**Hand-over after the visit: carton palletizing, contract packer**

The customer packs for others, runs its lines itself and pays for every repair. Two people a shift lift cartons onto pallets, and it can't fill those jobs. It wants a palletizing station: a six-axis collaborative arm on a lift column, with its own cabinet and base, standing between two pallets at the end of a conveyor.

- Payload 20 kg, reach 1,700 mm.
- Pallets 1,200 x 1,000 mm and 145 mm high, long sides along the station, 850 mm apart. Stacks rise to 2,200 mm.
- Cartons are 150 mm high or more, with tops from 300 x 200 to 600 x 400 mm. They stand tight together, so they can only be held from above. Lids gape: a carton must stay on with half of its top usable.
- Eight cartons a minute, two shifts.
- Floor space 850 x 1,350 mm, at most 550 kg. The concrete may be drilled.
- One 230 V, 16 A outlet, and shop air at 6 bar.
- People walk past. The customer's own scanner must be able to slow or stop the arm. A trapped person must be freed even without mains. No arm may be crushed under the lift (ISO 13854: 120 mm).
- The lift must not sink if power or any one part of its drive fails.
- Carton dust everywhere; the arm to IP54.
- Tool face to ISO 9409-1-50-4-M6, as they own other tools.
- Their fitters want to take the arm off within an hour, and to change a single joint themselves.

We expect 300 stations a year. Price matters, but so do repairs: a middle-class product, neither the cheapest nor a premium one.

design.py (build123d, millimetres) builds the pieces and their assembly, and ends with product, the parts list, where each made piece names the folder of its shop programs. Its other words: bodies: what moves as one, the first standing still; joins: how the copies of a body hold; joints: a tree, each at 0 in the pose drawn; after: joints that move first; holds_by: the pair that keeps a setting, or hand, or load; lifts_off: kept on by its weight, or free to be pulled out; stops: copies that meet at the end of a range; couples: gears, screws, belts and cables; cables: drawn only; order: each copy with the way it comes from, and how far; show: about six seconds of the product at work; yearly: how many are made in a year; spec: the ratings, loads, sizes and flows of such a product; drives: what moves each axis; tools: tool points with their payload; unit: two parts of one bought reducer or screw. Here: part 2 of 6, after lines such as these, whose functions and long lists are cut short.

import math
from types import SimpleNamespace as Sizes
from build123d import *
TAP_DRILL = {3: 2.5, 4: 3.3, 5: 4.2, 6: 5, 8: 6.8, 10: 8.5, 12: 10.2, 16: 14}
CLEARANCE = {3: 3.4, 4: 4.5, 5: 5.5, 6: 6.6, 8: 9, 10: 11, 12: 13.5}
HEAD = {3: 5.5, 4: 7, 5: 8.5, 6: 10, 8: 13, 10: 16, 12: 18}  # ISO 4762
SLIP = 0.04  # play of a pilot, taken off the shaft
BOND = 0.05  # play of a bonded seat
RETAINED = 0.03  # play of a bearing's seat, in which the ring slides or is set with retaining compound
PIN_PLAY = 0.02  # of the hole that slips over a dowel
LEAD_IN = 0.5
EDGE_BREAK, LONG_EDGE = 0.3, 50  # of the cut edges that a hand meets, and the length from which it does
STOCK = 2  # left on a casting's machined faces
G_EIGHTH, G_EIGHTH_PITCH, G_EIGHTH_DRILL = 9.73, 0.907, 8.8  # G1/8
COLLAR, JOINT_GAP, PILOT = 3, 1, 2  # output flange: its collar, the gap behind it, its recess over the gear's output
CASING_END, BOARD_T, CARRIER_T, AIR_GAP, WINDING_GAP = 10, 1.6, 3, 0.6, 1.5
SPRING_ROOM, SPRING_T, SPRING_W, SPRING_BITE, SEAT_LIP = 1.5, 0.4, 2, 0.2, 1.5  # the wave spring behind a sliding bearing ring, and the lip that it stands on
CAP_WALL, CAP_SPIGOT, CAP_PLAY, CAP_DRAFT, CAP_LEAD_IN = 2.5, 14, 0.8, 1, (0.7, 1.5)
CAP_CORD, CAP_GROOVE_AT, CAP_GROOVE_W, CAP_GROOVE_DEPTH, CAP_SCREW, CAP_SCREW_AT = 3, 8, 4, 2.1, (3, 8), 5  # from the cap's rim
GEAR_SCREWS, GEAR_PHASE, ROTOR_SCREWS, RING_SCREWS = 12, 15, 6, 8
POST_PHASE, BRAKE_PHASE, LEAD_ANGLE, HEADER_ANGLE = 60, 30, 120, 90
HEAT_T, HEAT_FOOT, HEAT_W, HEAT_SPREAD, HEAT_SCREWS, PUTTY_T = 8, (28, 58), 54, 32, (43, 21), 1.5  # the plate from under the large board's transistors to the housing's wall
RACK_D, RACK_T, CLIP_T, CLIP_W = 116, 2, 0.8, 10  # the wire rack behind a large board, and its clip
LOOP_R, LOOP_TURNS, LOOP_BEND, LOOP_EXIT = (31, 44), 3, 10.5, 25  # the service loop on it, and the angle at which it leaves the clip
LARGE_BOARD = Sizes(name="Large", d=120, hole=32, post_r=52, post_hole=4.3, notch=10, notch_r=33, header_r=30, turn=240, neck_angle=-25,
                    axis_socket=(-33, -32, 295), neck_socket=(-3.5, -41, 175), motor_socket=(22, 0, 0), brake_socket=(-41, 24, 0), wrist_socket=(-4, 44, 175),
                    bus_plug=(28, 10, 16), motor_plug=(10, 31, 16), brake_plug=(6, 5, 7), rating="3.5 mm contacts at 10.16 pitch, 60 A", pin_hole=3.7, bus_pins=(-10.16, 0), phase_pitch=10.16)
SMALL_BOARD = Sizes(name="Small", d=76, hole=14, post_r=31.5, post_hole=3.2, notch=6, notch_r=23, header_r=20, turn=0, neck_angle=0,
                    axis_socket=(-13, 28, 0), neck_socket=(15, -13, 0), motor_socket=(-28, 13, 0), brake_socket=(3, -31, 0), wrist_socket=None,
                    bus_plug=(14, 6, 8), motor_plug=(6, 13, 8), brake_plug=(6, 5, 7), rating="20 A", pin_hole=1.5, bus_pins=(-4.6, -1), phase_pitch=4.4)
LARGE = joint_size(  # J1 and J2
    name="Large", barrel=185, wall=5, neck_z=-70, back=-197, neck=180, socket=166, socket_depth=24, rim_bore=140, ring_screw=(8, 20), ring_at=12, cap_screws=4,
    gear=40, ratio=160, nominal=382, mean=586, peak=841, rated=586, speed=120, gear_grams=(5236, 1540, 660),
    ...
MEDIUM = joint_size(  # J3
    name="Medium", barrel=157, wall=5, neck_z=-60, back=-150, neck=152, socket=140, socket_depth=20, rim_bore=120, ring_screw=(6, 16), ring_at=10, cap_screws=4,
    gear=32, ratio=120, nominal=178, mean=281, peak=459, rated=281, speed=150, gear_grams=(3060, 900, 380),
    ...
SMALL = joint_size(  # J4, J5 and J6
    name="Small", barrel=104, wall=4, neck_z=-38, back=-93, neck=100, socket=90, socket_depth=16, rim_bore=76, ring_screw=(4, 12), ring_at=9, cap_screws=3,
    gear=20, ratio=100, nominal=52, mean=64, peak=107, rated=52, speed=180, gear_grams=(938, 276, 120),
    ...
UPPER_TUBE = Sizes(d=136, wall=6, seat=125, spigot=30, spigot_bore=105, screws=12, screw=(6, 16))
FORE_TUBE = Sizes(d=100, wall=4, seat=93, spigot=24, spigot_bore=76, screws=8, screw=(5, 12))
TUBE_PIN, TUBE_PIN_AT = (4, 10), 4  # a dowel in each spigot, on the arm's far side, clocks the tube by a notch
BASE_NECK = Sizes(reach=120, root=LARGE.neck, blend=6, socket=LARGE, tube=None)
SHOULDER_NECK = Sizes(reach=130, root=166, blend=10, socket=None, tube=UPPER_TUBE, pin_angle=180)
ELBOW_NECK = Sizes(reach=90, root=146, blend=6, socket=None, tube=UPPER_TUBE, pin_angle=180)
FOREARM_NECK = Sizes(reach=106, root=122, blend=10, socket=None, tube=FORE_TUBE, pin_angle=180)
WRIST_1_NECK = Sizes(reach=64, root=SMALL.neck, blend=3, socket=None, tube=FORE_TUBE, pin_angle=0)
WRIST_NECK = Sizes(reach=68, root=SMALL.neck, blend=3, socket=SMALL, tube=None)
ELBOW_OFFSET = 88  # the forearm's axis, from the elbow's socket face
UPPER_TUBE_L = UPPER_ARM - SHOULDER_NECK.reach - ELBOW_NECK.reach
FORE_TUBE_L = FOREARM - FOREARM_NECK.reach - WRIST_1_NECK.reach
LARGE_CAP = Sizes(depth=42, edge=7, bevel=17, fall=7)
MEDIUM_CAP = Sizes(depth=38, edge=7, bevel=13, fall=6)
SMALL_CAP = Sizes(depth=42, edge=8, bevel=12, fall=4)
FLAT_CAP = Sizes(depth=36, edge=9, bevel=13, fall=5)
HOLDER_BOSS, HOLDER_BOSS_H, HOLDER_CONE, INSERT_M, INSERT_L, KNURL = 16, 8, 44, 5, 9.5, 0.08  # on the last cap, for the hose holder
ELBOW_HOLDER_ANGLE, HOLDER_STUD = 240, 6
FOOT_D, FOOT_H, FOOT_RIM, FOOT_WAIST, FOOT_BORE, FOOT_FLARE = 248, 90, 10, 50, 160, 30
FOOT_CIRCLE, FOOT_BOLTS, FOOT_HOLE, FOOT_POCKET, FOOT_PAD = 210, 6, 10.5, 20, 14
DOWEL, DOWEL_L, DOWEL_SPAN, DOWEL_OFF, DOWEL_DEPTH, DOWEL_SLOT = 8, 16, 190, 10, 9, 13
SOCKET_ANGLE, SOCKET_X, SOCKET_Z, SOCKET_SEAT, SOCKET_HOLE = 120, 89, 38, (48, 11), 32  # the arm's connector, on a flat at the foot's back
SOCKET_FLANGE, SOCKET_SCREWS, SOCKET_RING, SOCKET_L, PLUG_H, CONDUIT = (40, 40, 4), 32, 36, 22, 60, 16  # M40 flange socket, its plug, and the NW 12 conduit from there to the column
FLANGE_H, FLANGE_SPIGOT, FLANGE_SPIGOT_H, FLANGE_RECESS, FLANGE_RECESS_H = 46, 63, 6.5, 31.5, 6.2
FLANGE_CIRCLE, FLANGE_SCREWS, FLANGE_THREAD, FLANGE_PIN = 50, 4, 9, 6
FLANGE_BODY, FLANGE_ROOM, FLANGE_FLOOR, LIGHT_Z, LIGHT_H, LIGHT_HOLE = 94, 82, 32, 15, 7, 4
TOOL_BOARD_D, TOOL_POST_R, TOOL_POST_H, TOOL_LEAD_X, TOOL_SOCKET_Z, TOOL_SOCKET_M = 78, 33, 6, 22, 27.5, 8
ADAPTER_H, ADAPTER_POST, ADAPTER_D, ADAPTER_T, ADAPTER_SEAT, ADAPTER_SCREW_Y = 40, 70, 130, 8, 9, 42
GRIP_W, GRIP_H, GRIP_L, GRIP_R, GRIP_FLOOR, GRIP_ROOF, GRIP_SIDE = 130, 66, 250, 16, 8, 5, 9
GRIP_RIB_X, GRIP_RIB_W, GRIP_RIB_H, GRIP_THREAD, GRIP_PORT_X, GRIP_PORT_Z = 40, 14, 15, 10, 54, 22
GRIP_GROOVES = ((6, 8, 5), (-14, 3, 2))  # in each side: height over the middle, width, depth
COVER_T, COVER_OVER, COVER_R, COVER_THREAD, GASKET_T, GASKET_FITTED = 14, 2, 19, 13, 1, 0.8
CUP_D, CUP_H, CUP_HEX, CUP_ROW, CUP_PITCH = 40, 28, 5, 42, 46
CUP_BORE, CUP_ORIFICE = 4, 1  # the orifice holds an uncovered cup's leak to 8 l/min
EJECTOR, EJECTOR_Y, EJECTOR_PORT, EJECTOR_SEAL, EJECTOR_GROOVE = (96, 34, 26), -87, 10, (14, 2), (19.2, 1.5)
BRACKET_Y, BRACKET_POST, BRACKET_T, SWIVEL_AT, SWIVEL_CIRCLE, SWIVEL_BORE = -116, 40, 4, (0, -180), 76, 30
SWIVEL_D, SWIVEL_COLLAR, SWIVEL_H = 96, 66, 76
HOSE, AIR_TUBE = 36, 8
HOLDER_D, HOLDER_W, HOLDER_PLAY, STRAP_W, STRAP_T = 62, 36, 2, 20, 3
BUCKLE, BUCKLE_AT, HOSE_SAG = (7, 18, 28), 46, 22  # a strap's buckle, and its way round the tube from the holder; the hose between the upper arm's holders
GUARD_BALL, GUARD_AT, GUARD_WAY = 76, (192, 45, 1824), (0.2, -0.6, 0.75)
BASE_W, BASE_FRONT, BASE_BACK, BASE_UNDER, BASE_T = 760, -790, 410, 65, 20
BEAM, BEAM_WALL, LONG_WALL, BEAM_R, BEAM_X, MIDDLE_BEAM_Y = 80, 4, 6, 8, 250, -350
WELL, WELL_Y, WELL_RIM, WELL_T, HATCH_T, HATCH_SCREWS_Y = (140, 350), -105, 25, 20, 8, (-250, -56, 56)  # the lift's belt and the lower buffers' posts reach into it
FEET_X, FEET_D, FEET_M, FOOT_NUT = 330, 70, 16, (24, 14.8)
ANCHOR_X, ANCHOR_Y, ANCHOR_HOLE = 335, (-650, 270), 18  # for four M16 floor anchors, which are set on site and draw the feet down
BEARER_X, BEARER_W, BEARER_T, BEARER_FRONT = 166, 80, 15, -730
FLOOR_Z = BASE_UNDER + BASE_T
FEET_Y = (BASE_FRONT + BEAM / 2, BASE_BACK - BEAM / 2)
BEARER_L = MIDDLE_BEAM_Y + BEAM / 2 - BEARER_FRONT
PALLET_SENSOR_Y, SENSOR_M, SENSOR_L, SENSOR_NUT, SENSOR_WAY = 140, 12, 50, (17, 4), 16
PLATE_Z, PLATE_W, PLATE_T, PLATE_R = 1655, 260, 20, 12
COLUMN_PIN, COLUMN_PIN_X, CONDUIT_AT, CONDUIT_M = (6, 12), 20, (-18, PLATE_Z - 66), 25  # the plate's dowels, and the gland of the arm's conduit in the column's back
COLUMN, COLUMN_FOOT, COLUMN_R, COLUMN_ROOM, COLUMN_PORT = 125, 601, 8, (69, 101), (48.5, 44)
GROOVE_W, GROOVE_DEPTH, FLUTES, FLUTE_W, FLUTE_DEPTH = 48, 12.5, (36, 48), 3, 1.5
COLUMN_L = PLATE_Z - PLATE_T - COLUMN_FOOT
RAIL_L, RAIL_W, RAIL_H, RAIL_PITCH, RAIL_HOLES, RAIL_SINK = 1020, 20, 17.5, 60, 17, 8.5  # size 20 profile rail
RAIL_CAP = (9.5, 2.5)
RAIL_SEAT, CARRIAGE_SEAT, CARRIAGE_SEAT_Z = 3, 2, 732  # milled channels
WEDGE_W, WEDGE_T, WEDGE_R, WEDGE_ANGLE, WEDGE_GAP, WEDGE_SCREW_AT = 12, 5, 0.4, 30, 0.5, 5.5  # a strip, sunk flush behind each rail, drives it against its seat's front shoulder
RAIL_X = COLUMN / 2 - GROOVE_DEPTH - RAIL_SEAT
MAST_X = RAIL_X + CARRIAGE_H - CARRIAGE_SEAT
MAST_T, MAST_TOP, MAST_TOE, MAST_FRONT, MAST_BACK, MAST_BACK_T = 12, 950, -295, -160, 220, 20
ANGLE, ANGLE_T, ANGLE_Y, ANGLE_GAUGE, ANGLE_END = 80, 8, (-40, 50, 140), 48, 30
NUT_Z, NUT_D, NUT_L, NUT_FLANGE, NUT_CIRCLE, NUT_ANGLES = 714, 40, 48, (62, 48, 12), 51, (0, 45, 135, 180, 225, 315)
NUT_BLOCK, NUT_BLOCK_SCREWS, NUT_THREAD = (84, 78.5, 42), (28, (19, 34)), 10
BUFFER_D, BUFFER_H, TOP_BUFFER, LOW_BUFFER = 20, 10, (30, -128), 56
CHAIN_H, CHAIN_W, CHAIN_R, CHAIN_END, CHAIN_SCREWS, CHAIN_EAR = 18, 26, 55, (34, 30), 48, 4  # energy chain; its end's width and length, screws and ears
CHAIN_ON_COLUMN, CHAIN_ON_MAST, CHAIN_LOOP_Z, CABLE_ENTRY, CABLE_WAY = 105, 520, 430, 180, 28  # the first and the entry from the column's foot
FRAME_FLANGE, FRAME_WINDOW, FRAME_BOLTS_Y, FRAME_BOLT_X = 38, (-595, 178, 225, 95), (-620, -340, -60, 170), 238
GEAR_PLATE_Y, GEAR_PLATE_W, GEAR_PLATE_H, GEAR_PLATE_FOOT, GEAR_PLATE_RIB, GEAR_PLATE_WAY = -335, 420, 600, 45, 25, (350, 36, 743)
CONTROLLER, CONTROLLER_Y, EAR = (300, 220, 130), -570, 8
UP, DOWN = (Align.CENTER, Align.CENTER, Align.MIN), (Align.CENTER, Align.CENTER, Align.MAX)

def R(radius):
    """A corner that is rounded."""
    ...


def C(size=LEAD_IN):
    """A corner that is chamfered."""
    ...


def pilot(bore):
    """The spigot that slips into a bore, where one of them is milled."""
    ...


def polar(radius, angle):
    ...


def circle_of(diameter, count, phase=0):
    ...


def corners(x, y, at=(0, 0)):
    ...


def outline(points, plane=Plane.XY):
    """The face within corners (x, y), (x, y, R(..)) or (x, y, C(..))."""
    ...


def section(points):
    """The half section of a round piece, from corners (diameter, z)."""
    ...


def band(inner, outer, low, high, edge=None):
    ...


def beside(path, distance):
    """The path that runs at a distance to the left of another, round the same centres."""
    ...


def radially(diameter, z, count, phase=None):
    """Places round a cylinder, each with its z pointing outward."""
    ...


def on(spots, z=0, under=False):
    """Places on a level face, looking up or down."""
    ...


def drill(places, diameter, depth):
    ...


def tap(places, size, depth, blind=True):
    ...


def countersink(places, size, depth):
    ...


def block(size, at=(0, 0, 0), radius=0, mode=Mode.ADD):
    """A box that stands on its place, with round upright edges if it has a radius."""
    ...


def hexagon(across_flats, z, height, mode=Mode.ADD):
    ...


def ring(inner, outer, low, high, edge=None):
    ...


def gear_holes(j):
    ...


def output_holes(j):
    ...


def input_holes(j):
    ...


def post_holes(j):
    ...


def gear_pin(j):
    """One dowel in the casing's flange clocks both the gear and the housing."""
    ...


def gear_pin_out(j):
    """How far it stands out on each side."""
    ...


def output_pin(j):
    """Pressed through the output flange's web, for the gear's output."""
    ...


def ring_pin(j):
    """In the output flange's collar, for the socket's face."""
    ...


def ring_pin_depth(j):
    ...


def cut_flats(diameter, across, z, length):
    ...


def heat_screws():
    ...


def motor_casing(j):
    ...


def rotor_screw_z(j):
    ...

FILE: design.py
def rotor_shaft_section(j):
    d, lip, journal_end = j.bearing[0], j.input_z + 3, j.end_in - j.bearing[2]
    shoulder = min(d + 3, j.input_circle - HEAD[j.input_screw[0]] - 0.8)
    return section([(j.input_d, lip, C(0.3)), (j.rotor_bore + 4, lip, C(0.3)), (j.rotor_bore + 4, j.magnet_z), (j.rotor_bore - BOND, j.magnet_z), (j.rotor_bore - BOND, j.stack_back - 2, C()),
                    (shoulder, j.stack_back - 2), (shoulder, j.end_in), (d - RETAINED, j.end_in), (d - RETAINED, journal_end - 1), (d - 0.2, journal_end - 1.5), (d - 0.2, j.shaft_step, C(0.3)),
                    (j.flats - 0.2 - BOND, j.shaft_step), (j.flats - 0.2 - BOND, j.shaft_end), (j.shaft_bore, j.shaft_end), (j.shaft_bore, j.input_z), (j.input_d, j.input_z)])


def rotor_shaft(j):
    size = j.input_screw[0]
    with BuildPart() as shaft:
        revolve(rotor_shaft_section(j), axis=Axis.Z)
        drill(on(input_holes(j), j.input_z), CLEARANCE[size], j.input_z - rotor_screw_z(j))
        drill(on(input_holes(j), rotor_screw_z(j)), HEAD[size] + 0.5, rotor_screw_z(j) - j.stack_back + 2)
        cut_flats(j.bearing[0], j.flats, j.shaft_end, j.end_out - 1 - j.shaft_end)  # they drive the brake disc
    return shaft.part


def output_flange_section(j):
    back, top, web = j.output_z - PILOT, j.stop + j.socket_depth, j.output_z + j.web
    return section([(j.output_d, back, C(0.3)), (j.neck, back, C(0.3)), (j.neck, j.stop, C(0.3)), (pilot(j.socket), j.stop), (pilot(j.socket), top, C(1)), (j.rim_bore, top, C()),
                    (j.rim_bore, web), (j.tube[0] + BOND, web, C(0.3)), (j.tube[0] + BOND, j.output_z, C(0.3)), (j.output_d, j.output_z)])


def ring_places(j, diameter, stop=None):
    """The radial screws that hold a socket on an output flange."""
    return radially(diameter, (j.stop if stop is None else stop) + j.ring_at, RING_SCREWS)


def output_flange(j):
    with BuildPart() as flange:
        revolve(output_flange_section(j), axis=Axis.Z)
        drill(on(output_holes(j), j.output_z + j.web), CLEARANCE[j.output_screw[0]], j.web)
        drill(on(output_pin(j), j.output_z + j.web), j.pin[0], j.web)
        drill(on(ring_pin(j), j.stop), j.ring_pin[0], COLLAR)
        tap(ring_places(j, j.socket), j.ring_screw[0], (j.socket - j.rim_bore) / 2 + 1, blind=False)
    return flange.part


def cable_tube_section(j):
    web = j.output_z + j.web
    return section([(j.tube[1], web + 2, C(0.4)), (j.tube[0] + 4, web + 2, C(0.3)), (j.tube[0] + 4, web), (j.tube[0] - RETAINED, web), (j.tube[0] - RETAINED, j.support_z - 1, C(0.3)),
                    (j.tube[1], j.support_z - 1, C(0.3))])


def cable_tube(j):
    with BuildPart() as tube:
        revolve(cable_tube_section(j), axis=Axis.Z)
        cut_flats(j.tube[0] + 1, j.tube_flats, j.support_z - 1, j.shaft_end - j.support_z)  # for the output track
    return tube.part


def carrier_section(j):
    bore, back, lip = j.support[1], j.carrier_z - CARRIER_T, j.support_z - SPRING_ROOM
    return section([(bore + RETAINED, j.carrier_z, C(0.3)), (j.board.d, j.carrier_z, C(0.3)), (j.board.d, back, C(0.3)), (bore + 6, back), (bore + 6, lip - SEAT_LIP, C()),
                    (bore - 4, lip - SEAT_LIP), (bore - 4, lip), (bore + RETAINED, lip)])


def carrier_holes(j):
    """Standoffs, the leads' grommet and the reader's header."""
    return [(post_holes(j), CLEARANCE[j.post]), ([polar(j.bush_r, LEAD_ANGLE)], j.bush), ([polar(j.board.header_r, HEADER_ANGLE)], 6)]


def encoder_carrier(j):
    with BuildPart() as carrier:
        revolve(carrier_section(j), axis=Axis.Z)
        for spots, diameter in carrier_holes(j):
            drill(on(spots, j.carrier_z), diameter, CARRIER_T)
    return carrier.part


def socket_place(socket):
    return Pos(socket[0], socket[1], BOARD_T) * Rot(0, 0, socket[2])


def bus_pins(b, socket):
    return [(socket[0] + x, socket[1] + y) for x, y in (polar(pin, socket[2]) for pin in b.bus_pins)]


def phase_pins(b):
    return [(b.motor_socket[0], b.motor_socket[1] + k * b.phase_pitch) for k in (-1, 0, 1)]


def drive_board(b):
    """The parts face the cap, so the board lies turned over in its joint."""
    with BuildPart() as board:
        with BuildSketch():
            Circle(b.d / 2)
            Circle(b.hole / 2, mode=Mode.SUBTRACT)
            with PolarLocations(b.post_r, 3, start_angle=POST_PHASE):
                Circle(b.post_hole / 2, mode=Mode.SUBTRACT)
            with PolarLocations(b.notch_r + b.d / 2, 1, start_angle=b.turn - LEAD_ANGLE):  # way of the motor and brake leads
                SlotOverall(b.d, b.notch, mode=Mode.SUBTRACT)
            with Locations(*bus_pins(b, b.axis_socket), *bus_pins(b, b.neck_socket), *phase_pins(b)):
                Circle(b.pin_hole / 2, mode=Mode.SUBTRACT)
            if b.wrist_socket:
                with Locations(*bus_pins(SMALL_BOARD, b.wrist_socket)):
                    Circle(SMALL_BOARD.pin_hole / 2, mode=Mode.SUBTRACT)
                with Locations(*heat_screws()):
                    Circle(SMALL_BOARD.post_hole / 2, mode=Mode.SUBTRACT)
        extrude(amount=BOARD_T)
    return board.part


def heat_bridge(j):
    """It carries the transistors' heat from the board's back to the housing's wall, at about 1.5 K/W."""
    radius, (near, far) = j.bay / 2 - PUTTY_T, HEAT_FOOT
    half = [(near, HEAT_W / 2, R(2)), (far - 12, HEAT_W / 2, R(10)), polar(radius, HEAT_SPREAD), polar(1.3 * radius, HEAT_SPREAD)]
    with BuildPart() as bridge:
        with BuildSketch():
            add(outline([(p[0], -p[1], *p[2:]) for p in half] + half[::-1]))
            Circle(radius, mode=Mode.INTERSECT)
        extrude(amount=HEAT_T)
        tap(on(heat_screws(), HEAT_T), 3, HEAT_T, blind=False)
    return bridge.part


def rack_holes():
    return circle_of(2 * LARGE_BOARD.post_r, 3)


def make_wire_rack():
    """It keeps the service loop off the board. The clip sits on its hole at +x, and the cores drop through the notch behind it."""
    x, y, (u, v) = LOOP_R[1] - 2, CLIP_W / 2 + 2, polar(RACK_D / 2, 90 + LOOP_EXIT)
    with BuildPart() as rack:
        with BuildSketch():
            Circle(RACK_D / 2)
            Circle(LARGE_BOARD.hole / 2, mode=Mode.SUBTRACT)
            add(outline([(x, y, R(3)), (RACK_D, y), (RACK_D, y + v), (x + u, y + v)]), mode=Mode.SUBTRACT)
            with Locations(*rack_holes()):
                Circle(CLEARANCE[4] / 2, mode=Mode.SUBTRACT)
        extrude(amount=RACK_T)
    return rack.part


# ================================================================ caps: the rim lies on z = 0, the face looks up
def cap_path(j, cap):
    radius = j.barrel / 2
    return [(radius, 0), (radius - (cap.depth - cap.fall) * math.tan(math.radians(CAP_DRAFT)), cap.depth - cap.fall, R(cap.edge)), (radius - cap.bevel, cap.depth, R(10)), (0, cap.depth)]


def cap_inside(j, cap):
    """The path of the inner face, with a lead-in for the O-ring."""
    inner, bore = beside(cap_path(j, cap), CAP_WALL), j.barrel / 2 - CAP_WALL
    return [(bore + CAP_LEAD_IN[0], 0), (bore - CAP_LEAD_IN[1] * math.tan(math.radians(CAP_DRAFT)), CAP_LEAD_IN[1])] + inner[1:]


def cap_screws(j):
    """Through the skirt, into the housing's spigot."""
    return radially(j.barrel - 2 * CAP_SCREW_AT * math.tan(math.radians(CAP_DRAFT)), CAP_SCREW_AT, j.cap_screws)


def cap_threads(j):
    return radially(j.spigot, j.back - CAP_SCREW_AT, j.cap_screws)


def holder_hollow(cap):
    """Under the cone that carries the hose holder, round the insert's boss."""
    low, fall = cap.depth - CAP_WALL, HOLDER_BOSS_H / (HOLDER_CONE - HOLDER_BOSS)
    boss, rim = INSERT_M + 7, HOLDER_CONE - 1.5
    return Solid.revolve(section([(boss - 0.4, low - 3), (rim + 3, low - 3), (rim + 3, low), (rim, low, R(2)), (boss, low + fall * (rim - boss) - 0.5, R(0.8))]), 360, Axis.Z)


def holder_boss(cap):
    top, low = cap.depth + HOLDER_BOSS_H, cap.depth + HOLDER_BOSS_H - INSERT_L - 1 - CAP_WALL
    return Solid.revolve(section([(0, low), (INSERT_M + 8, low), (INSERT_M + 8, cap.depth - 1), (HOLDER_CONE + 2, cap.depth - 1), (HOLDER_CONE + 2, cap.depth), (HOLDER_CONE, cap.depth, R(3)),
                                  (HOLDER_BOSS, top), (0, top)]), 360, Axis.Z)


def joint_cap(j, cap, holder=False, drilled=True):
    with BuildPart() as cover:
        revolve(outline(cap_path(j, cap) + cap_inside(j, cap)[::-1], Plane.XZ), axis=Axis.Z)
        if drilled:
            countersink(cap_screws(j), CAP_SCREW[0], CAP_WALL + 1)
        if holder:
            add(holder_boss(cap))
            add(holder_hollow(cap), mode=Mode.SUBTRACT)
            drill(on([(0, 0)], cap.depth + HOLDER_BOSS_H), INSERT_M + 1, INSERT_L + 1)
    return cover.part


# ================================================================ castings: a barrel about z with a neck along x
def neck_plane(z):
    return Plane((0, 0, z), x_dir=(0, 0, -1), z_dir=(1, 0, 0))


def neck_d(neck):
    return neck.socket.neck if neck.socket else neck.tube.d


def neck_end(neck):
    return neck.reach + (neck.tube.spigot if neck.tube else 0)


def neck_body(neck, z, end, wall=0):
    """The neck from the barrel's axis to end; with a wall, the room in it."""
    root, tip = neck.root - 2 * wall, neck_d(neck) - 2 * wall
    side = [(root, 0), (tip, neck.reach - 16, R(80))] if root > tip else [(root, 0)]
    return neck_plane(z) * Solid.revolve(section([(0, 0), *side, (tip, end), (0, end)]), 360, Axis.Z)


def blended(barrel, neck, z, end):
    """A barrel and its neck as one skin."""
    branch = neck_body(neck, z, end)
    with BuildPart() as skin:
        add(barrel)
        add(branch)
        fillet([e for e in skin.edges() if max(barrel.shell().distance_to(e @ 0.4), branch.shell().distance_to(e @ 0.4)) < 0.01], neck.blend)
    return skin.part


def neck_room(neck, z, wall, end):
    """The cored room in the neck, narrower at the socket or spigot."""
    bore = neck.socket.socket - 2 * STOCK if neck.socket else neck.tube.spigot_bore
    start = neck.reach - (neck.socket.socket_depth + 2 if neck.socket else 4)
    tip, root = neck_d(neck) - 2 * wall, neck.root - 2 * wall
    return neck_plane(z) * Solid.revolve(section([(0, 0), (root, 0), (tip, start - (tip - bore) / 2 - 2), (bore, start), (bore, end), (0, end)]), 360, Axis.Z)


def neck_screws(neck, z):
    """The radial screws in a neck: countersunk in a socket, tapped in a spigot."""
    if neck.socket:
        return [neck_plane(z).location * p for p in radially(neck.socket.neck, neck.reach - neck.socket.ring_at, RING_SCREWS)]
    return [neck_plane(z).location * p for p in radially(neck.tube.seat, neck.reach + neck.tube.spigot / 2, neck.tube.screws)]


def neck_pin(neck, z):
    """A hole in a socket's face, or a dowel's seat across a spigot."""
    if neck.socket:
        return [Pos(neck.reach, 0, z + ring_pin(neck.socket)[0][0]) * Rot(0, 90, 0)]
    return [neck_plane(z).location * p for p in radially(neck.tube.seat, neck.reach + TUBE_PIN_AT, 1, neck.pin_angle)]


def pin_hole(j, places):
    """In a socket's face, for the dowel in the collar."""
    drill(places, j.ring_pin[0] + PIN_PLAY, ring_pin_depth(j))


def mouth(diameter, face, floor):
    """A bore with its lead-in."""
    inward = math.copysign(LEAD_IN, floor - face)
    return section([(0, face), (diameter + 2 * LEAD_IN, face), (diameter, face + inward), (diameter, floor), (0, floor)])


def machine_neck(neck, z):
    axis = Axis((0, 0, z), (1, 0, 0))
    if neck.socket:
        j = neck.socket
        revolve(neck_plane(z) * mouth(j.socket, neck.reach, neck.reach - j.socket_depth - 1), axis=axis, mode=Mode.SUBTRACT)
        countersink(neck_screws(neck, z), j.ring_screw[0], (j.neck - j.socket) / 2 + 1)
        pin_hole(j, neck_pin(neck, z))
    else:
        t, end = neck.tube, neck_end(neck)
        revolve(neck_plane(z) * section([(pilot(t.seat), neck.reach), (t.d + 2, neck.reach), (t.d + 2, end), (pilot(t.seat) - 2, end), (pilot(t.seat), end - 1)]), axis=axis, mode=Mode.SUBTRACT)
        tap(neck_screws(neck, z), t.screw[0], (t.seat - t.spigot_bore) / 2 + 1, blind=False)
        drill(neck_pin(neck, z), TUBE_PIN[0], (t.seat - t.spigot_bore) / 2 + 1)


def housing_room(j, neck, past=1):
    """The room that the sand core leaves; it runs past each of the three mouths."""
    front, back, lip, bore = j.front + past, j.back - CAP_SPIGOT - past, j.back + 4, j.casing_d - 2 * STOCK
    with BuildPart() as room:
        add(neck_room(neck, j.neck_z, j.wall, neck_end(neck) + past))
        with Locations((0, 0, j.ring_back)):  # the neck's room stays outside the gear's seat
            Cylinder(j.barrel / 2 + 0.5, j.front - j.ring_back, align=UP, rotation=(0, 0, 180), mode=Mode.SUBTRACT)
        add(Solid.revolve(section([(0, front), (j.recess - 2 * STOCK, front), (j.recess - 2 * STOCK, j.seat + STOCK, R(3)), (bore, j.seat + STOCK), (bore, j.ring_back), (j.bay, j.ring_back, R(3)),
                                   (j.bay, lip + 4), (j.lip_bore, lip), (j.lip_bore, back), (0, back)]), 360, Axis.Z).rotate(Axis.Z, 180))
    return room.part


def housing_skin(j, neck, stock=0):
    low = j.back - CAP_SPIGOT - stock
    return blended(Solid.make_cylinder(j.barrel / 2, j.front + stock - low, Plane((0, 0, low), x_dir=(-1, 0, 0))), neck, j.neck_z, neck_end(neck) + stock)


def holder_place(j):
    return radially(j.barrel, j.seat - j.ring / 2, 1, ELBOW_HOLDER_ANGLE)


def joint_housing(j, neck, holder=False):
    low = j.back - CAP_SPIGOT
    with BuildPart() as housing:
        add(housing_skin(j, neck))
        add(housing_room(j, neck), mode=Mode.SUBTRACT)
        revolve(mouth(j.seal_d, j.front, j.front - j.seal_h), axis=Axis.Z, mode=Mode.SUBTRACT)  # seats of the lip seal, the gear and the casing
        drill(on([(0, 0)], j.front), j.recess, j.front - j.seat)
        revolve(mouth(j.casing_d, j.seat, j.ring_back - 1), axis=Axis.Z, mode=Mode.SUBTRACT)
        revolve(section([(j.spigot, j.back), (j.barrel + 2, j.back), (j.barrel + 2, low), (j.spigot - 2 * LEAD_IN, low), (j.spigot, low + LEAD_IN)]), axis=Axis.Z, mode=Mode.SUBTRACT)
        revolve(band(j.groove_d, j.barrel, j.groove_z, j.groove_z + CAP_GROOVE_W), axis=Axis.Z, mode=Mode.SUBTRACT)  # for the cap's O-ring
        tap(cap_threads(j), CAP_SCREW[0], (j.spigot - j.lip_bore) / 2 + 1, blind=False)
        tap(on(gear_holes(j), j.seat), j.gear_screw[0], j.ring + 1, blind=False)
        drill(on(gear_pin(j), j.seat), j.pin[0] + PIN_PLAY, gear_pin_out(j) + 1)
        machine_neck(neck, j.neck_z)
        if holder:
            tap(holder_place(j), HOLDER_STUD, 9)
    return housing.part


def domed(diameter, foot):
    """The elbow's barrel: foot gives the corners up to where it runs straight into its round end."""
    top = ELBOW_OFFSET + diameter / 2
    return Solid.revolve(section([*foot, (diameter, top, R(diameter / 2 - 6)), (0, top)]), 360, Axis.Z).rotate(Axis.Z, 180)


def elbow_skin(stock=0):
    return blended(domed(MEDIUM.neck, [(0, -stock), (MEDIUM.neck, -stock)]), FOREARM_NECK, ELBOW_OFFSET, neck_end(FOREARM_NECK) + stock)


def elbow_room(past=1):
    j, bore = MEDIUM, MEDIUM.socket - 2 * STOCK
    with BuildPart() as room:
        add(domed(j.neck - 2 * j.wall, [(0, -past), (bore, -past), (bore, j.socket_depth + 2), (j.neck - 2 * j.wall, j.socket_depth + 7)]))
        add(neck_room(FOREARM_NECK, ELBOW_OFFSET, j.wall, neck_end(FOREARM_NECK) + past))
    return room.part


def make_elbow():
    j = MEDIUM
    with BuildPart() as elbow:
        add(elbow_skin())
        add(elbow_room(), mode=Mode.SUBTRACT)
        revolve(mouth(j.socket, 0, j.socket_depth + 1), axis=Axis.Z, mode=Mode.SUBTRACT)
        countersink(ring_places(j, j.neck, 0), j.ring_screw[0], (j.neck - j.socket) / 2 + 1)
        pin_hole(j, on(ring_pin(j), under=True))
        machine_neck(FOREARM_NECK, ELBOW_OFFSET)
    return elbow.part


def make_base_housing():
    return joint_housing(LARGE, BASE_NECK)


def make_shoulder_housing():
    return joint_housing(LARGE, SHOULDER_NECK)


def make_elbow_housing():
    return joint_housing(MEDIUM, ELBOW_NECK, holder=True)


def make_first_wrist_housing():
    return joint_housing(SMALL, WRIST_1_NECK)


def make_wrist_housing():
    return joint_housing(SMALL, WRIST_NECK)


def make_large_cap():
    return joint_cap(LARGE, LARGE_CAP)


def make_medium_cap():
    return joint_cap(MEDIUM, MEDIUM_CAP)


def make_small_cap():
    return joint_cap(SMALL, SMALL_CAP)


def make_flat_cap():
    return joint_cap(SMALL, FLAT_CAP, holder=True)


def make_large_drive_board():
    return drive_board(LARGE_BOARD)


def make_small_drive_board():
    return drive_board(SMALL_BOARD)


def make_large_heat_bridge():
    return heat_bridge(LARGE)


def make_medium_heat_bridge():
    return heat_bridge(MEDIUM)


def make_large_motor_casing():
    return motor_casing(LARGE)


def make_medium_motor_casing():
    return motor_casing(MEDIUM)


def make_small_motor_casing():
    return motor_casing(SMALL)


def make_large_rotor_shaft():
    return rotor_shaft(LARGE)


def make_medium_rotor_shaft():
    return rotor_shaft(MEDIUM)


def make_small_rotor_shaft():
    return rotor_shaft(SMALL)


def make_large_output_flange():
    return output_flange(LARGE)


def make_medium_output_flange():
    return output_flange(MEDIUM)


def make_small_output_flange():
    return output_flange(SMALL)


def make_large_cable_tube():
    return cable_tube(LARGE)


def make_medium_cable_tube():
    return cable_tube(MEDIUM)


def make_small_cable_tube():
    return cable_tube(SMALL)


def make_large_encoder_carrier():
    return encoder_carrier(LARGE)


def make_medium_encoder_carrier():
    return encoder_carrier(MEDIUM)


def make_small_encoder_carrier():
    return encoder_carrier(SMALL)


# ================================================================ foot, link tubes, tool flange
def foot_section():
    j = LARGE
    return section([(FOOT_BORE, 0, C(1)), (FOOT_D, 0, C()), (FOOT_D, FOOT_RIM, R(3)), (j.neck + 24, FOOT_FLARE - 2, R(FOOT_FLARE)), (j.neck, FOOT_WAIST + 14, R(10)), (j.neck, FOOT_H, C(0.3)),
                    (j.socket, FOOT_H, C()), (j.socket, FOOT_H - j.socket_depth - 2), (FOOT_BORE, FOOT_H - j.socket_depth - 2)])


def foot_screws():
    return radially(LARGE.neck, FOOT_H - LARGE.ring_at, RING_SCREWS)


def dowel_spots():
    return [(-DOWEL_SPAN / 2, -DOWEL_OFF), (DOWEL_SPAN / 2, -DOWEL_OFF)]


def socket_seat(angle=SOCKET_ANGLE):
    return radially(2 * SOCKET_X, SOCKET_Z, 1, angle)[0]


def socket_flat(seat):
    return outline([(*p, R(SOCKET_SEAT[1])) for p in corners(SOCKET_SEAT[0] / 2, SOCKET_SEAT[0] / 2)], Plane(seat))


def socket_screws(seat):
    return [seat * place for place in on(corners(SOCKET_SCREWS / 2, SOCKET_SCREWS / 2))]


def make_foot():
    bolts = circle_of(FOOT_CIRCLE, FOOT_BOLTS, 30)
    with BuildPart() as foot:
        revolve(foot_section(), axis=Axis.Z)
        drill(on(bolts, FOOT_H), FOOT_POCKET, FOOT_H - FOOT_PAD)
        drill(on(bolts, FOOT_PAD), FOOT_HOLE, FOOT_PAD)
        drill(on(dowel_spots()[:1], under=True), DOWEL + PIN_PLAY, DOWEL_DEPTH)
        with BuildSketch(), Locations(dowel_spots()[1]):
            SlotOverall(DOWEL_SLOT, DOWEL + PIN_PLAY)
        extrude(amount=DOWEL_DEPTH, mode=Mode.SUBTRACT)
        countersink(foot_screws(), LARGE.ring_screw[0], (LARGE.neck - LARGE.socket) / 2 + 1)
        pin_hole(LARGE, on(ring_pin(LARGE), FOOT_H))
        extrude(socket_flat(socket_seat()), amount=FOOT_D / 2 - SOCKET_X, mode=Mode.SUBTRACT)
        drill([socket_seat()], SOCKET_HOLE, SOCKET_L)
        tap(socket_screws(socket_seat()), 4, SOCKET_L, blind=False)
    return foot.part


def tube_section(t, length):
    bore, deep = t.d - 2 * t.wall, t.spigot + 2
    return section([(t.seat, 0, C()), (t.d, 0), (t.d, length), (t.seat, length, C()), (t.seat, length - deep), (bore, length - deep), (bore, deep), (t.seat, deep)])


def tube_screws(t, length):
    return [p for z in (t.spigot / 2, length - t.spigot / 2) for p in radially(t.d, z, t.screws)]


def link_tube(t, length):
    with BuildPart() as tube:
        revolve(tube_section(t, length), axis=Axis.Z)
        countersink(tube_screws(t, length), t.screw[0], t.wall + 1)
        with BuildSketch(Plane.YZ.offset(-t.d / 2)), Locations((0, 0), (0, length)):  # notches for the spigots' dowels
            SlotCenterToCenter(2 * TUBE_PIN_AT + 1, TUBE_PIN[0] + SLIP, rotation=90)
        extrude(amount=t.wall + 1, mode=Mode.SUBTRACT)
    return tube.part


def make_upper_arm_tube():
    return link_tube(UPPER_TUBE, UPPER_TUBE_L)


def make_forearm_tube():
    return link_tube(FORE_TUBE, FORE_TUBE_L)

def tool_flange_section():
    j, step = SMALL, FLANGE_H - FLANGE_SPIGOT_H
    return section([(j.socket, 0, C()), (j.neck, 0, C(0.3)), (j.neck, LIGHT_Z), (FLANGE_BODY, LIGHT_Z), (FLANGE_BODY, step, C(1.5)), (FLANGE_SPIGOT - 0.02, step),
                    (FLANGE_SPIGOT - 0.02, FLANGE_H, C()), (FLANGE_RECESS, FLANGE_H, C()), (FLANGE_RECESS, FLANGE_H - FLANGE_RECESS_H), (0, FLANGE_H - FLANGE_RECESS_H),
                    (0, FLANGE_FLOOR), (FLANGE_ROOM, FLANGE_FLOOR), (FLANGE_ROOM, j.socket_depth + 0.5), (j.socket, j.socket_depth + 0.5)])


def flange_holes():
    """At 45 degrees from the pin."""
    return circle_of(FLANGE_CIRCLE, FLANGE_SCREWS, 45)


def flange_pin():
    return polar(FLANGE_CIRCLE / 2, 90)


def tool_posts():
    return circle_of(2 * TOOL_POST_R, 3, POST_PHASE)


def tool_lead_pads():
    """24 V, return, the valve's coil and the vacuum switch."""
    return [(TOOL_LEAD_X, 2.54 * (1.5 - k)) for k in range(4)]


def light_windows():
    return radially(FLANGE_BODY, LIGHT_Z + LIGHT_H - 3, 3, 30)


def tool_socket_place():
    return radially(FLANGE_BODY, TOOL_SOCKET_Z, 1, 0)


def make_tool_flange():
    j = SMALL
    with BuildPart() as flange:
        revolve(tool_flange_section(), axis=Axis.Z)
        countersink(ring_places(j, j.neck, 0), j.ring_screw[0], (j.neck - j.socket) / 2 + 1)
        pin_hole(j, on(ring_pin(j), under=True))
        tap(on(flange_holes(), FLANGE_H), 6, FLANGE_THREAD)
        drill(on([flange_pin()], FLANGE_H), FLANGE_PIN, FLANGE_RECESS_H)
        tap(on(tool_posts(), FLANGE_FLOOR, under=True), 3, 4.5)
        drill(light_windows(), LIGHT_HOLE, (FLANGE_BODY - FLANGE_ROOM) / 2 + 1)
        tap(tool_socket_place(), TOOL_SOCKET_M, (FLANGE_BODY - FLANGE_ROOM) / 2 + 1, blind=False)
    return flange.part


def light_ring_section():
    return band(FLANGE_BODY + 0.1, SMALL.barrel, 0, LIGHT_H, C())


def make_light_ring():
    with BuildPart() as light:
        revolve(light_ring_section(), axis=Axis.Z)
    return light.part


def make_tool_board():
    with BuildPart() as board:
        with BuildSketch():
            Circle(TOOL_BOARD_D / 2)
            with Locations(*tool_posts()):
                Circle(SMALL_BOARD.post_hole / 2, mode=Mode.SUBTRACT)
            with Locations(*bus_pins(SMALL_BOARD, (0, 0, 0))):
                Circle(SMALL_BOARD.pin_hole / 2, mode=Mode.SUBTRACT)
        extrude(amount=BOARD_T)
    return board.part


def make_tool_socket():
    """M8, eight poles, with the gripper's plug on it."""
    with BuildPart() as socket:
        Cylinder(TOOL_SOCKET_M / 2, (FLANGE_BODY - FLANGE_ROOM) / 2, align=DOWN)
        hexagon(8.5, 0, 3)
        Cylinder(4.2, 16, align=UP)
    return socket.part


# ================================================================ gripper
def adapter_section():
    low, top = -ADAPTER_H, FLANGE_RECESS_H - 1.2
    return section([(0, top), (FLANGE_RECESS - SLIP, top, C()), (FLANGE_RECESS - SLIP, 0), (ADAPTER_POST, 0, C()), (ADAPTER_POST, low + ADAPTER_T, R(3)), (ADAPTER_D, low + ADAPTER_T, C()),
                    (ADAPTER_D, low, C()), (0, low)])


def adapter_holes():
    return corners(GRIP_RIB_X, ADAPTER_SCREW_Y)


def adapter_pin():
    return polar(FLANGE_CIRCLE / 2, -90)


def make_gripper_adapter():
    bolts = flange_holes()
    with BuildPart() as adapter:
        revolve(adapter_section(), axis=Axis.Z)
        drill(on(bolts), CLEARANCE[6], ADAPTER_SEAT)
        drill(on(bolts, -ADAPTER_SEAT), HEAD[6] + 1, ADAPTER_H - ADAPTER_SEAT)
        drill(on(adapter_holes(), ADAPTER_T - ADAPTER_H), CLEARANCE[6], ADAPTER_T)
        drill(on([adapter_pin()]), FLANGE_PIN + PIN_PLAY, 7)
    return adapter.part


def mirrored(half):
    """A whole outline from the corners of its right half."""
    return half + [(-p[0], *p[1:]) for p in half[::-1]]


def gripper_outside():
    x, z = GRIP_W / 2, GRIP_H / 2
    grooves = [p for at, w, d in sorted(GRIP_GROOVES) for p in ((x, at - w / 2, R(0.5)), (x - d, at - w / 2, R(0.5)), (x - d, at + w / 2, R(0.5)), (x, at + w / 2, R(0.5)))]
    return mirrored([(x, -z, R(GRIP_R)), *grooves, (x, z, R(GRIP_R))])


def gripper_inside():
    """The vacuum chamber, under two ribs that take the screws."""
    x, floor, roof, rib, boss = GRIP_W / 2 - GRIP_SIDE, GRIP_FLOOR - GRIP_H / 2, GRIP_H / 2 - GRIP_ROOF, GRIP_H / 2 - GRIP_RIB_H, GRIP_PORT_X - 5.5
    return mirrored([(boss, floor, R(1)), (boss, 6 - GRIP_PORT_Z, R(2)), (x, 6 - GRIP_PORT_Z, R(2)), (x, GRIP_PORT_Z - 6, R(2)), (boss, GRIP_PORT_Z - 6, R(1)), (boss - 2, rib, R(1)),
                     (GRIP_RIB_X - GRIP_RIB_W / 2, rib, R(2)), (GRIP_RIB_X - GRIP_RIB_W / 2, roof, R(2))])


def cover_holes():
    return corners(GRIP_PORT_X, GRIP_PORT_Z)


def cup_spots():
    return [(x, CUP_PITCH * (k - (count - 1) / 2)) for x, count in ((-CUP_ROW, 5), (0, 6), (CUP_ROW, 5)) for k in range(count)]


def ejector_holes():
    return [(side * GRIP_RIB_X, EJECTOR_Y) for side in (1, -1)]


def bracket_posts():
    return [(side * GRIP_RIB_X, BRACKET_Y) for side in (1, -1)]


def gripper_ends():
    return [Pos(x, side * GRIP_L / 2, z) * Rot(-90 * side, 0, 0) for side in (1, -1) for x, z in cover_holes()]


def make_gripper_body():
    end = Plane.XZ.offset(-GRIP_L / 2)
    with BuildPart() as body:
        extrude(outline(gripper_outside(), end), amount=GRIP_L, dir=(0, -1, 0))
        extrude(outline(gripper_inside(), end), amount=GRIP_L, dir=(0, -1, 0), mode=Mode.SUBTRACT)
        drill(gripper_ends()[:4], TAP_DRILL[5], GRIP_L)
        tap(gripper_ends(), 5, COVER_THREAD, blind=False)
        drill(on(cup_spots(), -GRIP_H / 2, under=True), G_EIGHTH, GRIP_FLOOR)
        tap(on(adapter_holes() + bracket_posts(), GRIP_H / 2), 6, GRIP_THREAD)
        tap(on(ejector_holes(), GRIP_H / 2), 4, 10.5)
        drill(on([(0, EJECTOR_Y)], GRIP_H / 2), EJECTOR_PORT, GRIP_ROOF)
    return body.part


def cover_outline(over):
    return [(*p, R(COVER_R if over else GRIP_R)) for p in corners(GRIP_W / 2 + over, GRIP_H / 2 + over)]


def make_gripper_cover():
    with BuildPart() as cover:
        extrude(outline(cover_outline(COVER_OVER)), amount=COVER_T)
        chamfer(cover.faces().sort_by(Axis.Z)[-1].edges(), 3)
        drill(on(cover_holes(), COVER_T), CLEARANCE[5], COVER_T)
        drill(on(cover_holes(), COVER_T), HEAD[5] + 1.5, 6)
    return cover.part


def make_gripper_gasket():
    with BuildPart() as gasket:
        with BuildSketch():
            add(outline(cover_outline(0)))
            RectangleRounded(2 * GRIP_PORT_X - 14, 2 * GRIP_PORT_Z, 4, mode=Mode.SUBTRACT)
            with Locations(*cover_holes()):
                Circle(CLEARANCE[5] / 2, mode=Mode.SUBTRACT)
        extrude(amount=GASKET_T)
    return gasket.part


def make_cup_fitting():
    with BuildPart() as fitting:
        hexagon(14, -CUP_HEX, CUP_HEX)
        Cylinder(G_EIGHTH / 2, 7.5, align=UP)
        Cylinder(4, CUP_HEX + 7, align=DOWN)
        Hole(CUP_ORIFICE / 2)
        drill(on([(0, 0)], 7.5), CUP_BORE, 9)
        drill(on([(0, 0)], -CUP_HEX - 7, under=True), CUP_BORE, 9)
    return fitting.part


def make_cup():
    side = [(12.8, 0), (12.8, -7), (36.8, -13), (36.8, -14.5), (22.4, -20), (CUP_D, -CUP_H)]
    with BuildPart() as cup:
        revolve(section([(d, z - CUP_HEX) for d, z in side] + [(d - 4.8, z - CUP_HEX) for d, z in side[::-1]]), axis=Axis.Z)
    return cup.part


def make_ejector():
    with BuildPart() as ejector:
        block(EJECTOR, radius=3)
        drill(on([(x, 0) for x, _ in ejector_holes()], EJECTOR[2]), CLEARANCE[4], EJECTOR[2])
        drill(on([(0, 0)], under=True), EJECTOR_PORT, 14)
        revolve(band(EJECTOR_SEAL[0], EJECTOR_GROOVE[0], 0, EJECTOR_GROOVE[1]), axis=Axis.Z, mode=Mode.SUBTRACT)
        drill([Pos(SWIVEL_AT[0] + side * 6, -EJECTOR[1] / 2, 10) * Rot(90, 0, 0) for side in (1, -1)], AIR_TUBE + 0.2, 12)  # push-in ports: suction and release
        with Locations(Pos(-22, -EJECTOR[1] / 2, 13) * Rot(90, 0, 0)):  # silencer
            Cylinder(8, 24, align=UP)
    return ejector.part


def swivel_holes():
    return [(SWIVEL_AT[0] + x, SWIVEL_AT[1] + y) for x, y in circle_of(SWIVEL_CIRCLE, 3, 30)]


def make_hose_bracket():
    half = SWIVEL_D / 2
    with BuildPart() as bracket:
        extrude(outline([(half, BRACKET_Y + 12, R(12)), (-half, BRACKET_Y + 12, R(12)), (-half, SWIVEL_AT[1] - half, R(half)), (half, SWIVEL_AT[1] - half, R(half))]), amount=BRACKET_T)
        drill(on([SWIVEL_AT], BRACKET_T), SWIVEL_BORE, BRACKET_T)
        drill(on(swivel_holes(), BRACKET_T), CLEARANCE[5], BRACKET_T)
        countersink(on(bracket_posts(), BRACKET_T), 5, BRACKET_T)
    return bracket.part


def make_bracket_post():
    with BuildPart() as post:
        hexagon(10, 0, BRACKET_POST)
        Cylinder(3, 8, align=DOWN)
        drill(on([(0, 0)], BRACKET_POST), 5, 12)
    return post.part


# ================================================================ the hose's fittings, all bought
def make_hose_swivel():
    with BuildPart() as swivel:
        revolve(section([(SWIVEL_BORE, 0), (SWIVEL_D, 0, R(5)), (SWIVEL_D, 28, R(12)), (SWIVEL_COLLAR - 8, 32), (SWIVEL_COLLAR - 8, 48), (SWIVEL_COLLAR, 51, R(4)), (SWIVEL_COLLAR, 67, R(10)), (HOSE + 8, SWIVEL_H),
                         (HOSE + HOLDER_PLAY, SWIVEL_H), (HOSE + HOLDER_PLAY, SWIVEL_H - 35), (SWIVEL_BORE, SWIVEL_H - 35)]), axis=Axis.Z)
        drill(on([(x - SWIVEL_AT[0], y - SWIVEL_AT[1]) for x, y in swivel_holes()], under=True), 5, 10)
    return swivel.part


def holder_ring():
    """The hose passes along z."""
    bore = HOSE + HOLDER_PLAY
    return section([(bore + 6, -HOLDER_W / 2), (HOLDER_D, -HOLDER_W / 2, R(7)), (HOLDER_D, HOLDER_W / 2, R(7)), (bore + 6, HOLDER_W / 2), (bore + 2, 0)])


def make_strap_holder(tube, reach):
    """Its saddle stands on the strap, toward x."""
    with BuildPart() as holder:
        extrude(outline([(tube.d / 2 - 12, -25), (tube.d / 2 + 10, -25, R(4)), (tube.d / 2 + 16, -13), (reach - 24, -13), (reach - 24, 13), (tube.d / 2 + 16, 13), (tube.d / 2 + 10, 25, R(4)),
                         (tube.d / 2 - 12, 25)], Plane.XY.offset(-15)), amount=30)
        Cylinder(tube.d / 2 + STRAP_T, HOLDER_W, mode=Mode.SUBTRACT)
        add(Pos(reach, 0, 0) * Solid.revolve(holder_ring(), 360, Axis.Z))
    return holder.part


def make_strap(tube):
    radius = tube.d / 2 + STRAP_T
    with BuildPart() as strap:
        revolve(band(tube.d, 2 * radius, -STRAP_W / 2, STRAP_W / 2), axis=Axis.Z)
        with PolarLocations(radius + BUCKLE[0] / 2 - 2, 1, start_angle=-math.degrees(BUCKLE_AT / radius)):
            Box(*BUCKLE)
            with Locations((BUCKLE[0] / 2, -4, 0), (BUCKLE[0] / 2, 4, 0)):
                Box(4, 4, STRAP_W, mode=Mode.SUBTRACT)
    return strap.part


def make_stud_holder(reach, stud, length):
    """It stands on z = 0, and the hose passes along y."""
    with BuildPart() as holder:
        Cylinder(stud / 2, length, align=DOWN)
        Cylinder(8, reach - HOSE / 2 - 7, align=UP)
        add(Pos(0, 0, reach) * Rot(90, 0, 0) * Solid.revolve(holder_ring(), 360, Axis.Z))
    return holder.part


def make_insert():
    return ring(INSERT_M, INSERT_M + 1 + KNURL, -INSERT_L, 0)


def make_guard_ball():
    with BuildPart() as ball:  # two halves that snap into the hose's corrugations; drawn as one
        Sphere(GUARD_BALL / 2)
        Hole(HOSE / 2)
    return ball.part


# ================================================================ base
def feet_spots():
    return [(x, y) for x in (-FEET_X, FEET_X) for y in FEET_Y]


def anchor_spots():
    return [(x, y) for x in (-ANCHOR_X, ANCHOR_X) for y in ANCHOR_Y]


def angle_bolts():
    return [(side * (MAST_X + MAST_T + ANGLE_GAUGE), y) for side in (1, -1) for y in ANGLE_Y]


def low_buffers():
    return [(x, y) for x, y in corners(COLUMN_PORT[0] + 3, LOW_BUFFER)][::2]


def hatch_screws():
    return [(side * (WELL[0] + WELL_RIM) / 2, y) for side in (1, -1) for y in HATCH_SCREWS_Y]


def well_outside(thickness):
    block((WELL[0] + 2 * WELL_RIM, WELL[1] + 2 * WELL_RIM, thickness), (0, WELL_Y, 0), 10)


def make_well_frame():
    with BuildPart() as frame:
        well_outside(WELL_T)
        block((*WELL, WELL_T), (0, WELL_Y, 0), 10, Mode.SUBTRACT)
        tap(on(hatch_screws(), WELL_T), 6, WELL_T, blind=False)
    return frame.part


def make_hatch():
    """It shuts the well, and carries the column's buffers."""
    with BuildPart() as hatch:
        well_outside(HATCH_T)
        drill(on(hatch_screws(), HATCH_T), CLEARANCE[6], HATCH_T)
        tap(on(low_buffers(), HATCH_T), 6, HATCH_T, blind=False)
    return hatch.part


def make_base_plate():
    with BuildPart() as plate:
        block((BASE_W, BASE_BACK - BASE_FRONT, BASE_T), (0, (BASE_FRONT + BASE_BACK) / 2, 0), 10)
        tap(on(feet_spots(), BASE_T), FEET_M, BASE_T, blind=False)
        drill(on(anchor_spots(), BASE_T), ANCHOR_HOLE, BASE_T)
        tap(on(angle_bolts(), BASE_T), 12, BASE_T, blind=False)
        block((*WELL, BASE_T), (0, WELL_Y, 0), 10, Mode.SUBTRACT)
    return plate.part


def beam(length, wall=BEAM_WALL):
    """Square tube along x."""
    with BuildSketch(Plane.YZ.offset(-length / 2)) as tube:
        RectangleRounded(BEAM, BEAM, BEAM_R)
        RectangleRounded(BEAM - 2 * wall, BEAM - 2 * wall, BEAM_R - wall, mode=Mode.SUBTRACT)
    return tube.sketch


CROSS_BEAM_L, LONG_BEAM_L, MIDDLE_BEAM_L = BASE_W - 2 * BEAM_WALL, BASE_BACK - BASE_FRONT - 2 * BEAM, 2 * BEAM_X - BEAM
BASE_MIDDLE = (BASE_FRONT + BASE_BACK) / 2


def cross_beam_holes():
    return on([(-FEET_X, 0), (FEET_X, 0)], -BEAM / 2, under=True)


def make_cross_beam():
    with BuildPart() as tube:
        extrude(beam(CROSS_BEAM_L), amount=CROSS_BEAM_L)
        drill(cross_beam_holes(), FEET_M + 6, BEAM_WALL)  # room for the feet's studs
    return tube.part


def long_beam_holes(side):
    """Cabinet bolts on top, the pallet sensor outside, its cable's gland inside. The beam lies with its x to the back."""
    sensor = PALLET_SENSOR_Y - BASE_MIDDLE
    return (on([(y - BASE_MIDDLE, side * (BEAM_X - FRAME_BOLT_X)) for y in FRAME_BOLTS_Y], BEAM / 2),
            [Pos(sensor, -side * BEAM / 2, 0) * Rot(90 * side, 0, 0)], [Pos(sensor, side * BEAM / 2, 0) * Rot(-90 * side, 0, 0)])


def long_beam(side):
    bolts, sensor, way = long_beam_holes(side)
    with BuildPart() as tube:
        extrude(beam(LONG_BEAM_L, LONG_WALL), amount=LONG_BEAM_L)
        tap(bolts, 6, LONG_WALL, blind=False)
        tap(sensor, SENSOR_M, LONG_WALL, blind=False)
        tap(way, SENSOR_WAY, LONG_WALL, blind=False)
    return tube.part


def make_right_beam():
    return long_beam(1)


def make_left_beam():
    return long_beam(-1)


def make_middle_beam():
    with BuildPart() as tube:
        extrude(beam(MIDDLE_BEAM_L), amount=MIDDLE_BEAM_L)
    return tube.part


def controller_ears():
    return corners(BEARER_X, CONTROLLER[1] / 2 - 25, (0, CONTROLLER_Y))


def gear_plate_bolts():
    return [(side * BEARER_X + x, GEAR_PLATE_Y - GEAR_PLATE_FOOT / 2 - 3) for side in (1, -1) for x in (-22, 22)]


def bearer_holes():
    return [(x - BEARER_X, y - BEARER_FRONT) for x, y in controller_ears() + gear_plate_bolts() if x > 0]


def make_bearer():
    with BuildPart() as bar:
        block((BEARER_W, BEARER_L, BEARER_T), (0, BEARER_L / 2, 0))
        tap(on(bearer_holes(), BEARER_T), 6, BEARER_T, blind=False)
    return bar.part


def make_levelling_foot():
    with BuildPart() as foot:
        revolve(section([(0, 0), (FEET_D, 0), (FEET_D, 12, R(3)), (FEET_D - 12, 16), (FEET_D - 12, 42, R(6)), (FEET_M, 44), (FEET_M, FLOOR_Z + 25, C(1)), (0, FLOOR_Z + 25)]), axis=Axis.Z)
    return foot.part


def make_tube_plug():
    inside = BEAM - 2 * BEAM_WALL  # its ribs stand 0.5 over this and bend in the tube
    with BuildPart() as plug:
        block((BEAM, BEAM, BEAM_WALL), radius=BEAM_R)
        block((inside, inside, 16), (0, 0, -16), BEAM_R - BEAM_WALL)
        block((inside - 5, inside - 5, 16), (0, 0, -16), 2, Mode.SUBTRACT)
    return plug.part


def make_sensor():
    """Threaded all along; its face lies on z = 0 and looks up."""
    with BuildPart() as sensor:
        revolve(section([(0, 0), (SENSOR_M, 0, C()), (SENSOR_M, -SENSOR_L, C()), (0, -SENSOR_L)]), axis=Axis.Z)
    return sensor.part


# ================================================================ lift
def column_outside():
    h, floor = COLUMN / 2, COLUMN / 2 - GROOVE_DEPTH
    flutes = [p for x in FLUTES for p in ((x - FLUTE_W / 2, h), (x - FLUTE_W / 2, h - FLUTE_DEPTH, R(0.5)), (x + FLUTE_W / 2, h - FLUTE_DEPTH, R(0.5)), (x + FLUTE_W / 2, h))]
    quarter = [*flutes, (h, h, R(COLUMN_R)), (h, GROOVE_W / 2, R(1)), (floor, GROOVE_W / 2, R(1))]
    return mirrored(quarter + [(p[0], -p[1], *p[2:]) for p in quarter[::-1]])[::-1]


def column_inside():
    return [(*p, R(4)) for p in corners(COLUMN_ROOM[0] / 2, COLUMN_ROOM[1] / 2)]


def rail_levels():
    return [RAIL_L / 2 + RAIL_PITCH * (k - (RAIL_HOLES - 1) / 2) for k in range(RAIL_HOLES)]


def rail_threads(side):
    return [Pos(side * RAIL_X, 0, z) * Rot(0, 90 * side, 0) for z in rail_levels()]


def wedge_corners(gap=0):
    """From the groove's floor and the rail's flank; with a gap, those of its channel."""
    depth = WEDGE_T + gap
    return [(0, -gap), (0, WEDGE_W), (-depth, WEDGE_W - depth * math.tan(math.radians(WEDGE_ANGLE))), (-depth, -gap)]


def wedge_place(side):
    return Pos(side * (RAIL_X + RAIL_SEAT), RAIL_W / 2, RAIL_L / 2) * Rot(0, 90 - 90 * side, 0)


def wedge_screws():
    return [Pos(0, WEDGE_SCREW_AT, z - RAIL_L / 2) * Rot(0, 90, 0) for z in rail_levels()]


def wedge_threads(side):
    return [wedge_place(side) * place * Pos(0, 0, -WEDGE_T - WEDGE_GAP) for place in wedge_screws()]


def nut_block_spots():
    return [(side * NUT_BLOCK_SCREWS[0], z) for side in (1, -1) for z in NUT_BLOCK_SCREWS[1]]


def column_front_threads():
    return [Pos(x, -COLUMN / 2, NUT_Z - COLUMN_FOOT + z) * Rot(90, 0, 0) for x, z in nut_block_spots()]


def column_cable_way():
    return [on_back(0, CABLE_ENTRY, COLUMN / 2)]


def column_gland():
    return [on_back(CONDUIT_AT[0], CONDUIT_AT[1] - COLUMN_FOOT, COLUMN / 2)]


def column_chain_end():
    return on_back(0, CHAIN_ON_COLUMN + CHAIN_END[1] / 2, COLUMN / 2)


def chain_screws(end):
    return [end * place for place in on(pair((0, 0), CHAIN_SCREWS))]


def column_pins():
    """Both on one side of the middle, so that the plate goes on one way only."""
    return [(COLUMN_PIN_X, side * (COLUMN + COLUMN_ROOM[1]) / 4) for side in (1, -1)]


def make_column():
    wall = (COLUMN - COLUMN_ROOM[1]) / 2
    with BuildPart() as column:
        extrude(outline(column_outside()), amount=COLUMN_L, dir=(0, 0, 1))
        extrude(outline(column_inside()), amount=COLUMN_L, dir=(0, 0, 1), mode=Mode.SUBTRACT)
        drill(on(corners(*COLUMN_PORT), COLUMN_L), TAP_DRILL[12], COLUMN_L)
        tap(on(corners(*COLUMN_PORT), COLUMN_L), 12, 30, blind=False)
        for side in (1, -1):  # seats of the size 20 rails
            block((2 * RAIL_SEAT, RAIL_W, COLUMN_L), (side * (RAIL_X + RAIL_SEAT), 0, 0), mode=Mode.SUBTRACT)
            extrude(wedge_place(side) * outline(wedge_corners(WEDGE_GAP)), amount=COLUMN_L, both=True, mode=Mode.SUBTRACT)
            tap(wedge_threads(side), 4, RAIL_X - COLUMN_ROOM[0] / 2, blind=False)
        tap(rail_threads(1) + rail_threads(-1), 5, RAIL_X - COLUMN_ROOM[0] / 2, blind=False)
        tap(column_front_threads(), 8, wall + 1, blind=False)
        tap(chain_screws(column_chain_end()), 5, wall, blind=False)
        drill(column_cable_way(), CABLE_WAY, wall)
        tap(column_gland(), CONDUIT_M, wall, blind=False)
        drill(on(column_pins(), COLUMN_L), COLUMN_PIN[0], COLUMN_PIN[1] / 2 + 2)
    return column.part


def make_top_plate():
    with BuildPart() as plate:
        block((PLATE_W, PLATE_W, PLATE_T), (0, 0, -PLATE_T), PLATE_R)
        chamfer(plate.faces().filter_by(Axis.Z).edges(), EDGE_BREAK)
        drill(on(corners(*COLUMN_PORT)), CLEARANCE[12], PLATE_T)
        tap(on(circle_of(FOOT_CIRCLE, FOOT_BOLTS, 30)), 10, PLATE_T, blind=False)
        drill(on(dowel_spots()), DOWEL, DOWEL_L / 2)
        drill(on(column_pins(), -PLATE_T, under=True), COLUMN_PIN[0] + PIN_PLAY, COLUMN_PIN[1] / 2 + 1)
    return plate.part


def make_arm_socket():
    """It ends the arm's own cores, and is screwed to the foot from outside."""
    flange = SOCKET_FLANGE[2]
    with BuildPart() as socket:
        block(SOCKET_FLANGE, radius=4)
        revolve(section([(0, -SOCKET_L), (SOCKET_HOLE - 1, -SOCKET_L, C(1)), (SOCKET_HOLE - 1, flange), (SOCKET_RING, flange), (SOCKET_RING, 20, C(1)), (0, 20)]), axis=Axis.Z)
        drill(socket_screws(Pos(0, 0, flange)), CLEARANCE[4], flange)
    return socket.part


def make_arm_plug():
    """It grips the conduit from the column; its ring screws onto the socket by hand."""
    with BuildPart() as plug:
        revolve(section([(SOCKET_RING, 8), (SOCKET_RING + 8, 8, C()), (SOCKET_RING + 8, 28, C(2)), (30, 28), (30, PLUG_H, R(2)), (0, PLUG_H), (0, 20), (SOCKET_RING, 20)]), axis=Axis.Z)
    return plug.part


def rail_outline(play=0):
    w, n, h = RAIL_W / 2 + play, 7.3 + play, RAIL_H
    return [(y, x) for x, y in mirrored([(w, -play), (w, 0.45 * h), (n, 0.58 * h), (n, 0.68 * h), (w, 0.8 * h), (w, 0.95 * h + play), (w - 0.9, h + play)])]


def make_rail():
    """It runs along z and faces x."""
    tops = [Pos(RAIL_H, 0, z) * Rot(0, 90, 0) for z in rail_levels()]
    with BuildPart() as rail:
        extrude(outline(rail_outline()), amount=RAIL_L, dir=(0, 0, 1))
        drill(tops, 6, RAIL_H)
        drill(tops, RAIL_CAP[0], RAIL_SINK)
    return rail.part


def make_rail_wedge():
    with BuildPart() as wedge:
        extrude(outline([(*p, R(WEDGE_R)) for p in wedge_corners()]), amount=RAIL_L / 2, both=True)
        countersink(wedge_screws(), 4, WEDGE_T)
    return wedge.part


def make_rail_cap():
    """Pressed flush into a counterbore, so that no fingertip catches at the roof."""
    with BuildPart() as cap:
        revolve(section([(0, 0), (RAIL_CAP[0] + SLIP, 0), (RAIL_CAP[0] + SLIP, -RAIL_CAP[1], C(0.3)), (0, -RAIL_CAP[1])]), axis=Axis.Z)
    return cap.part
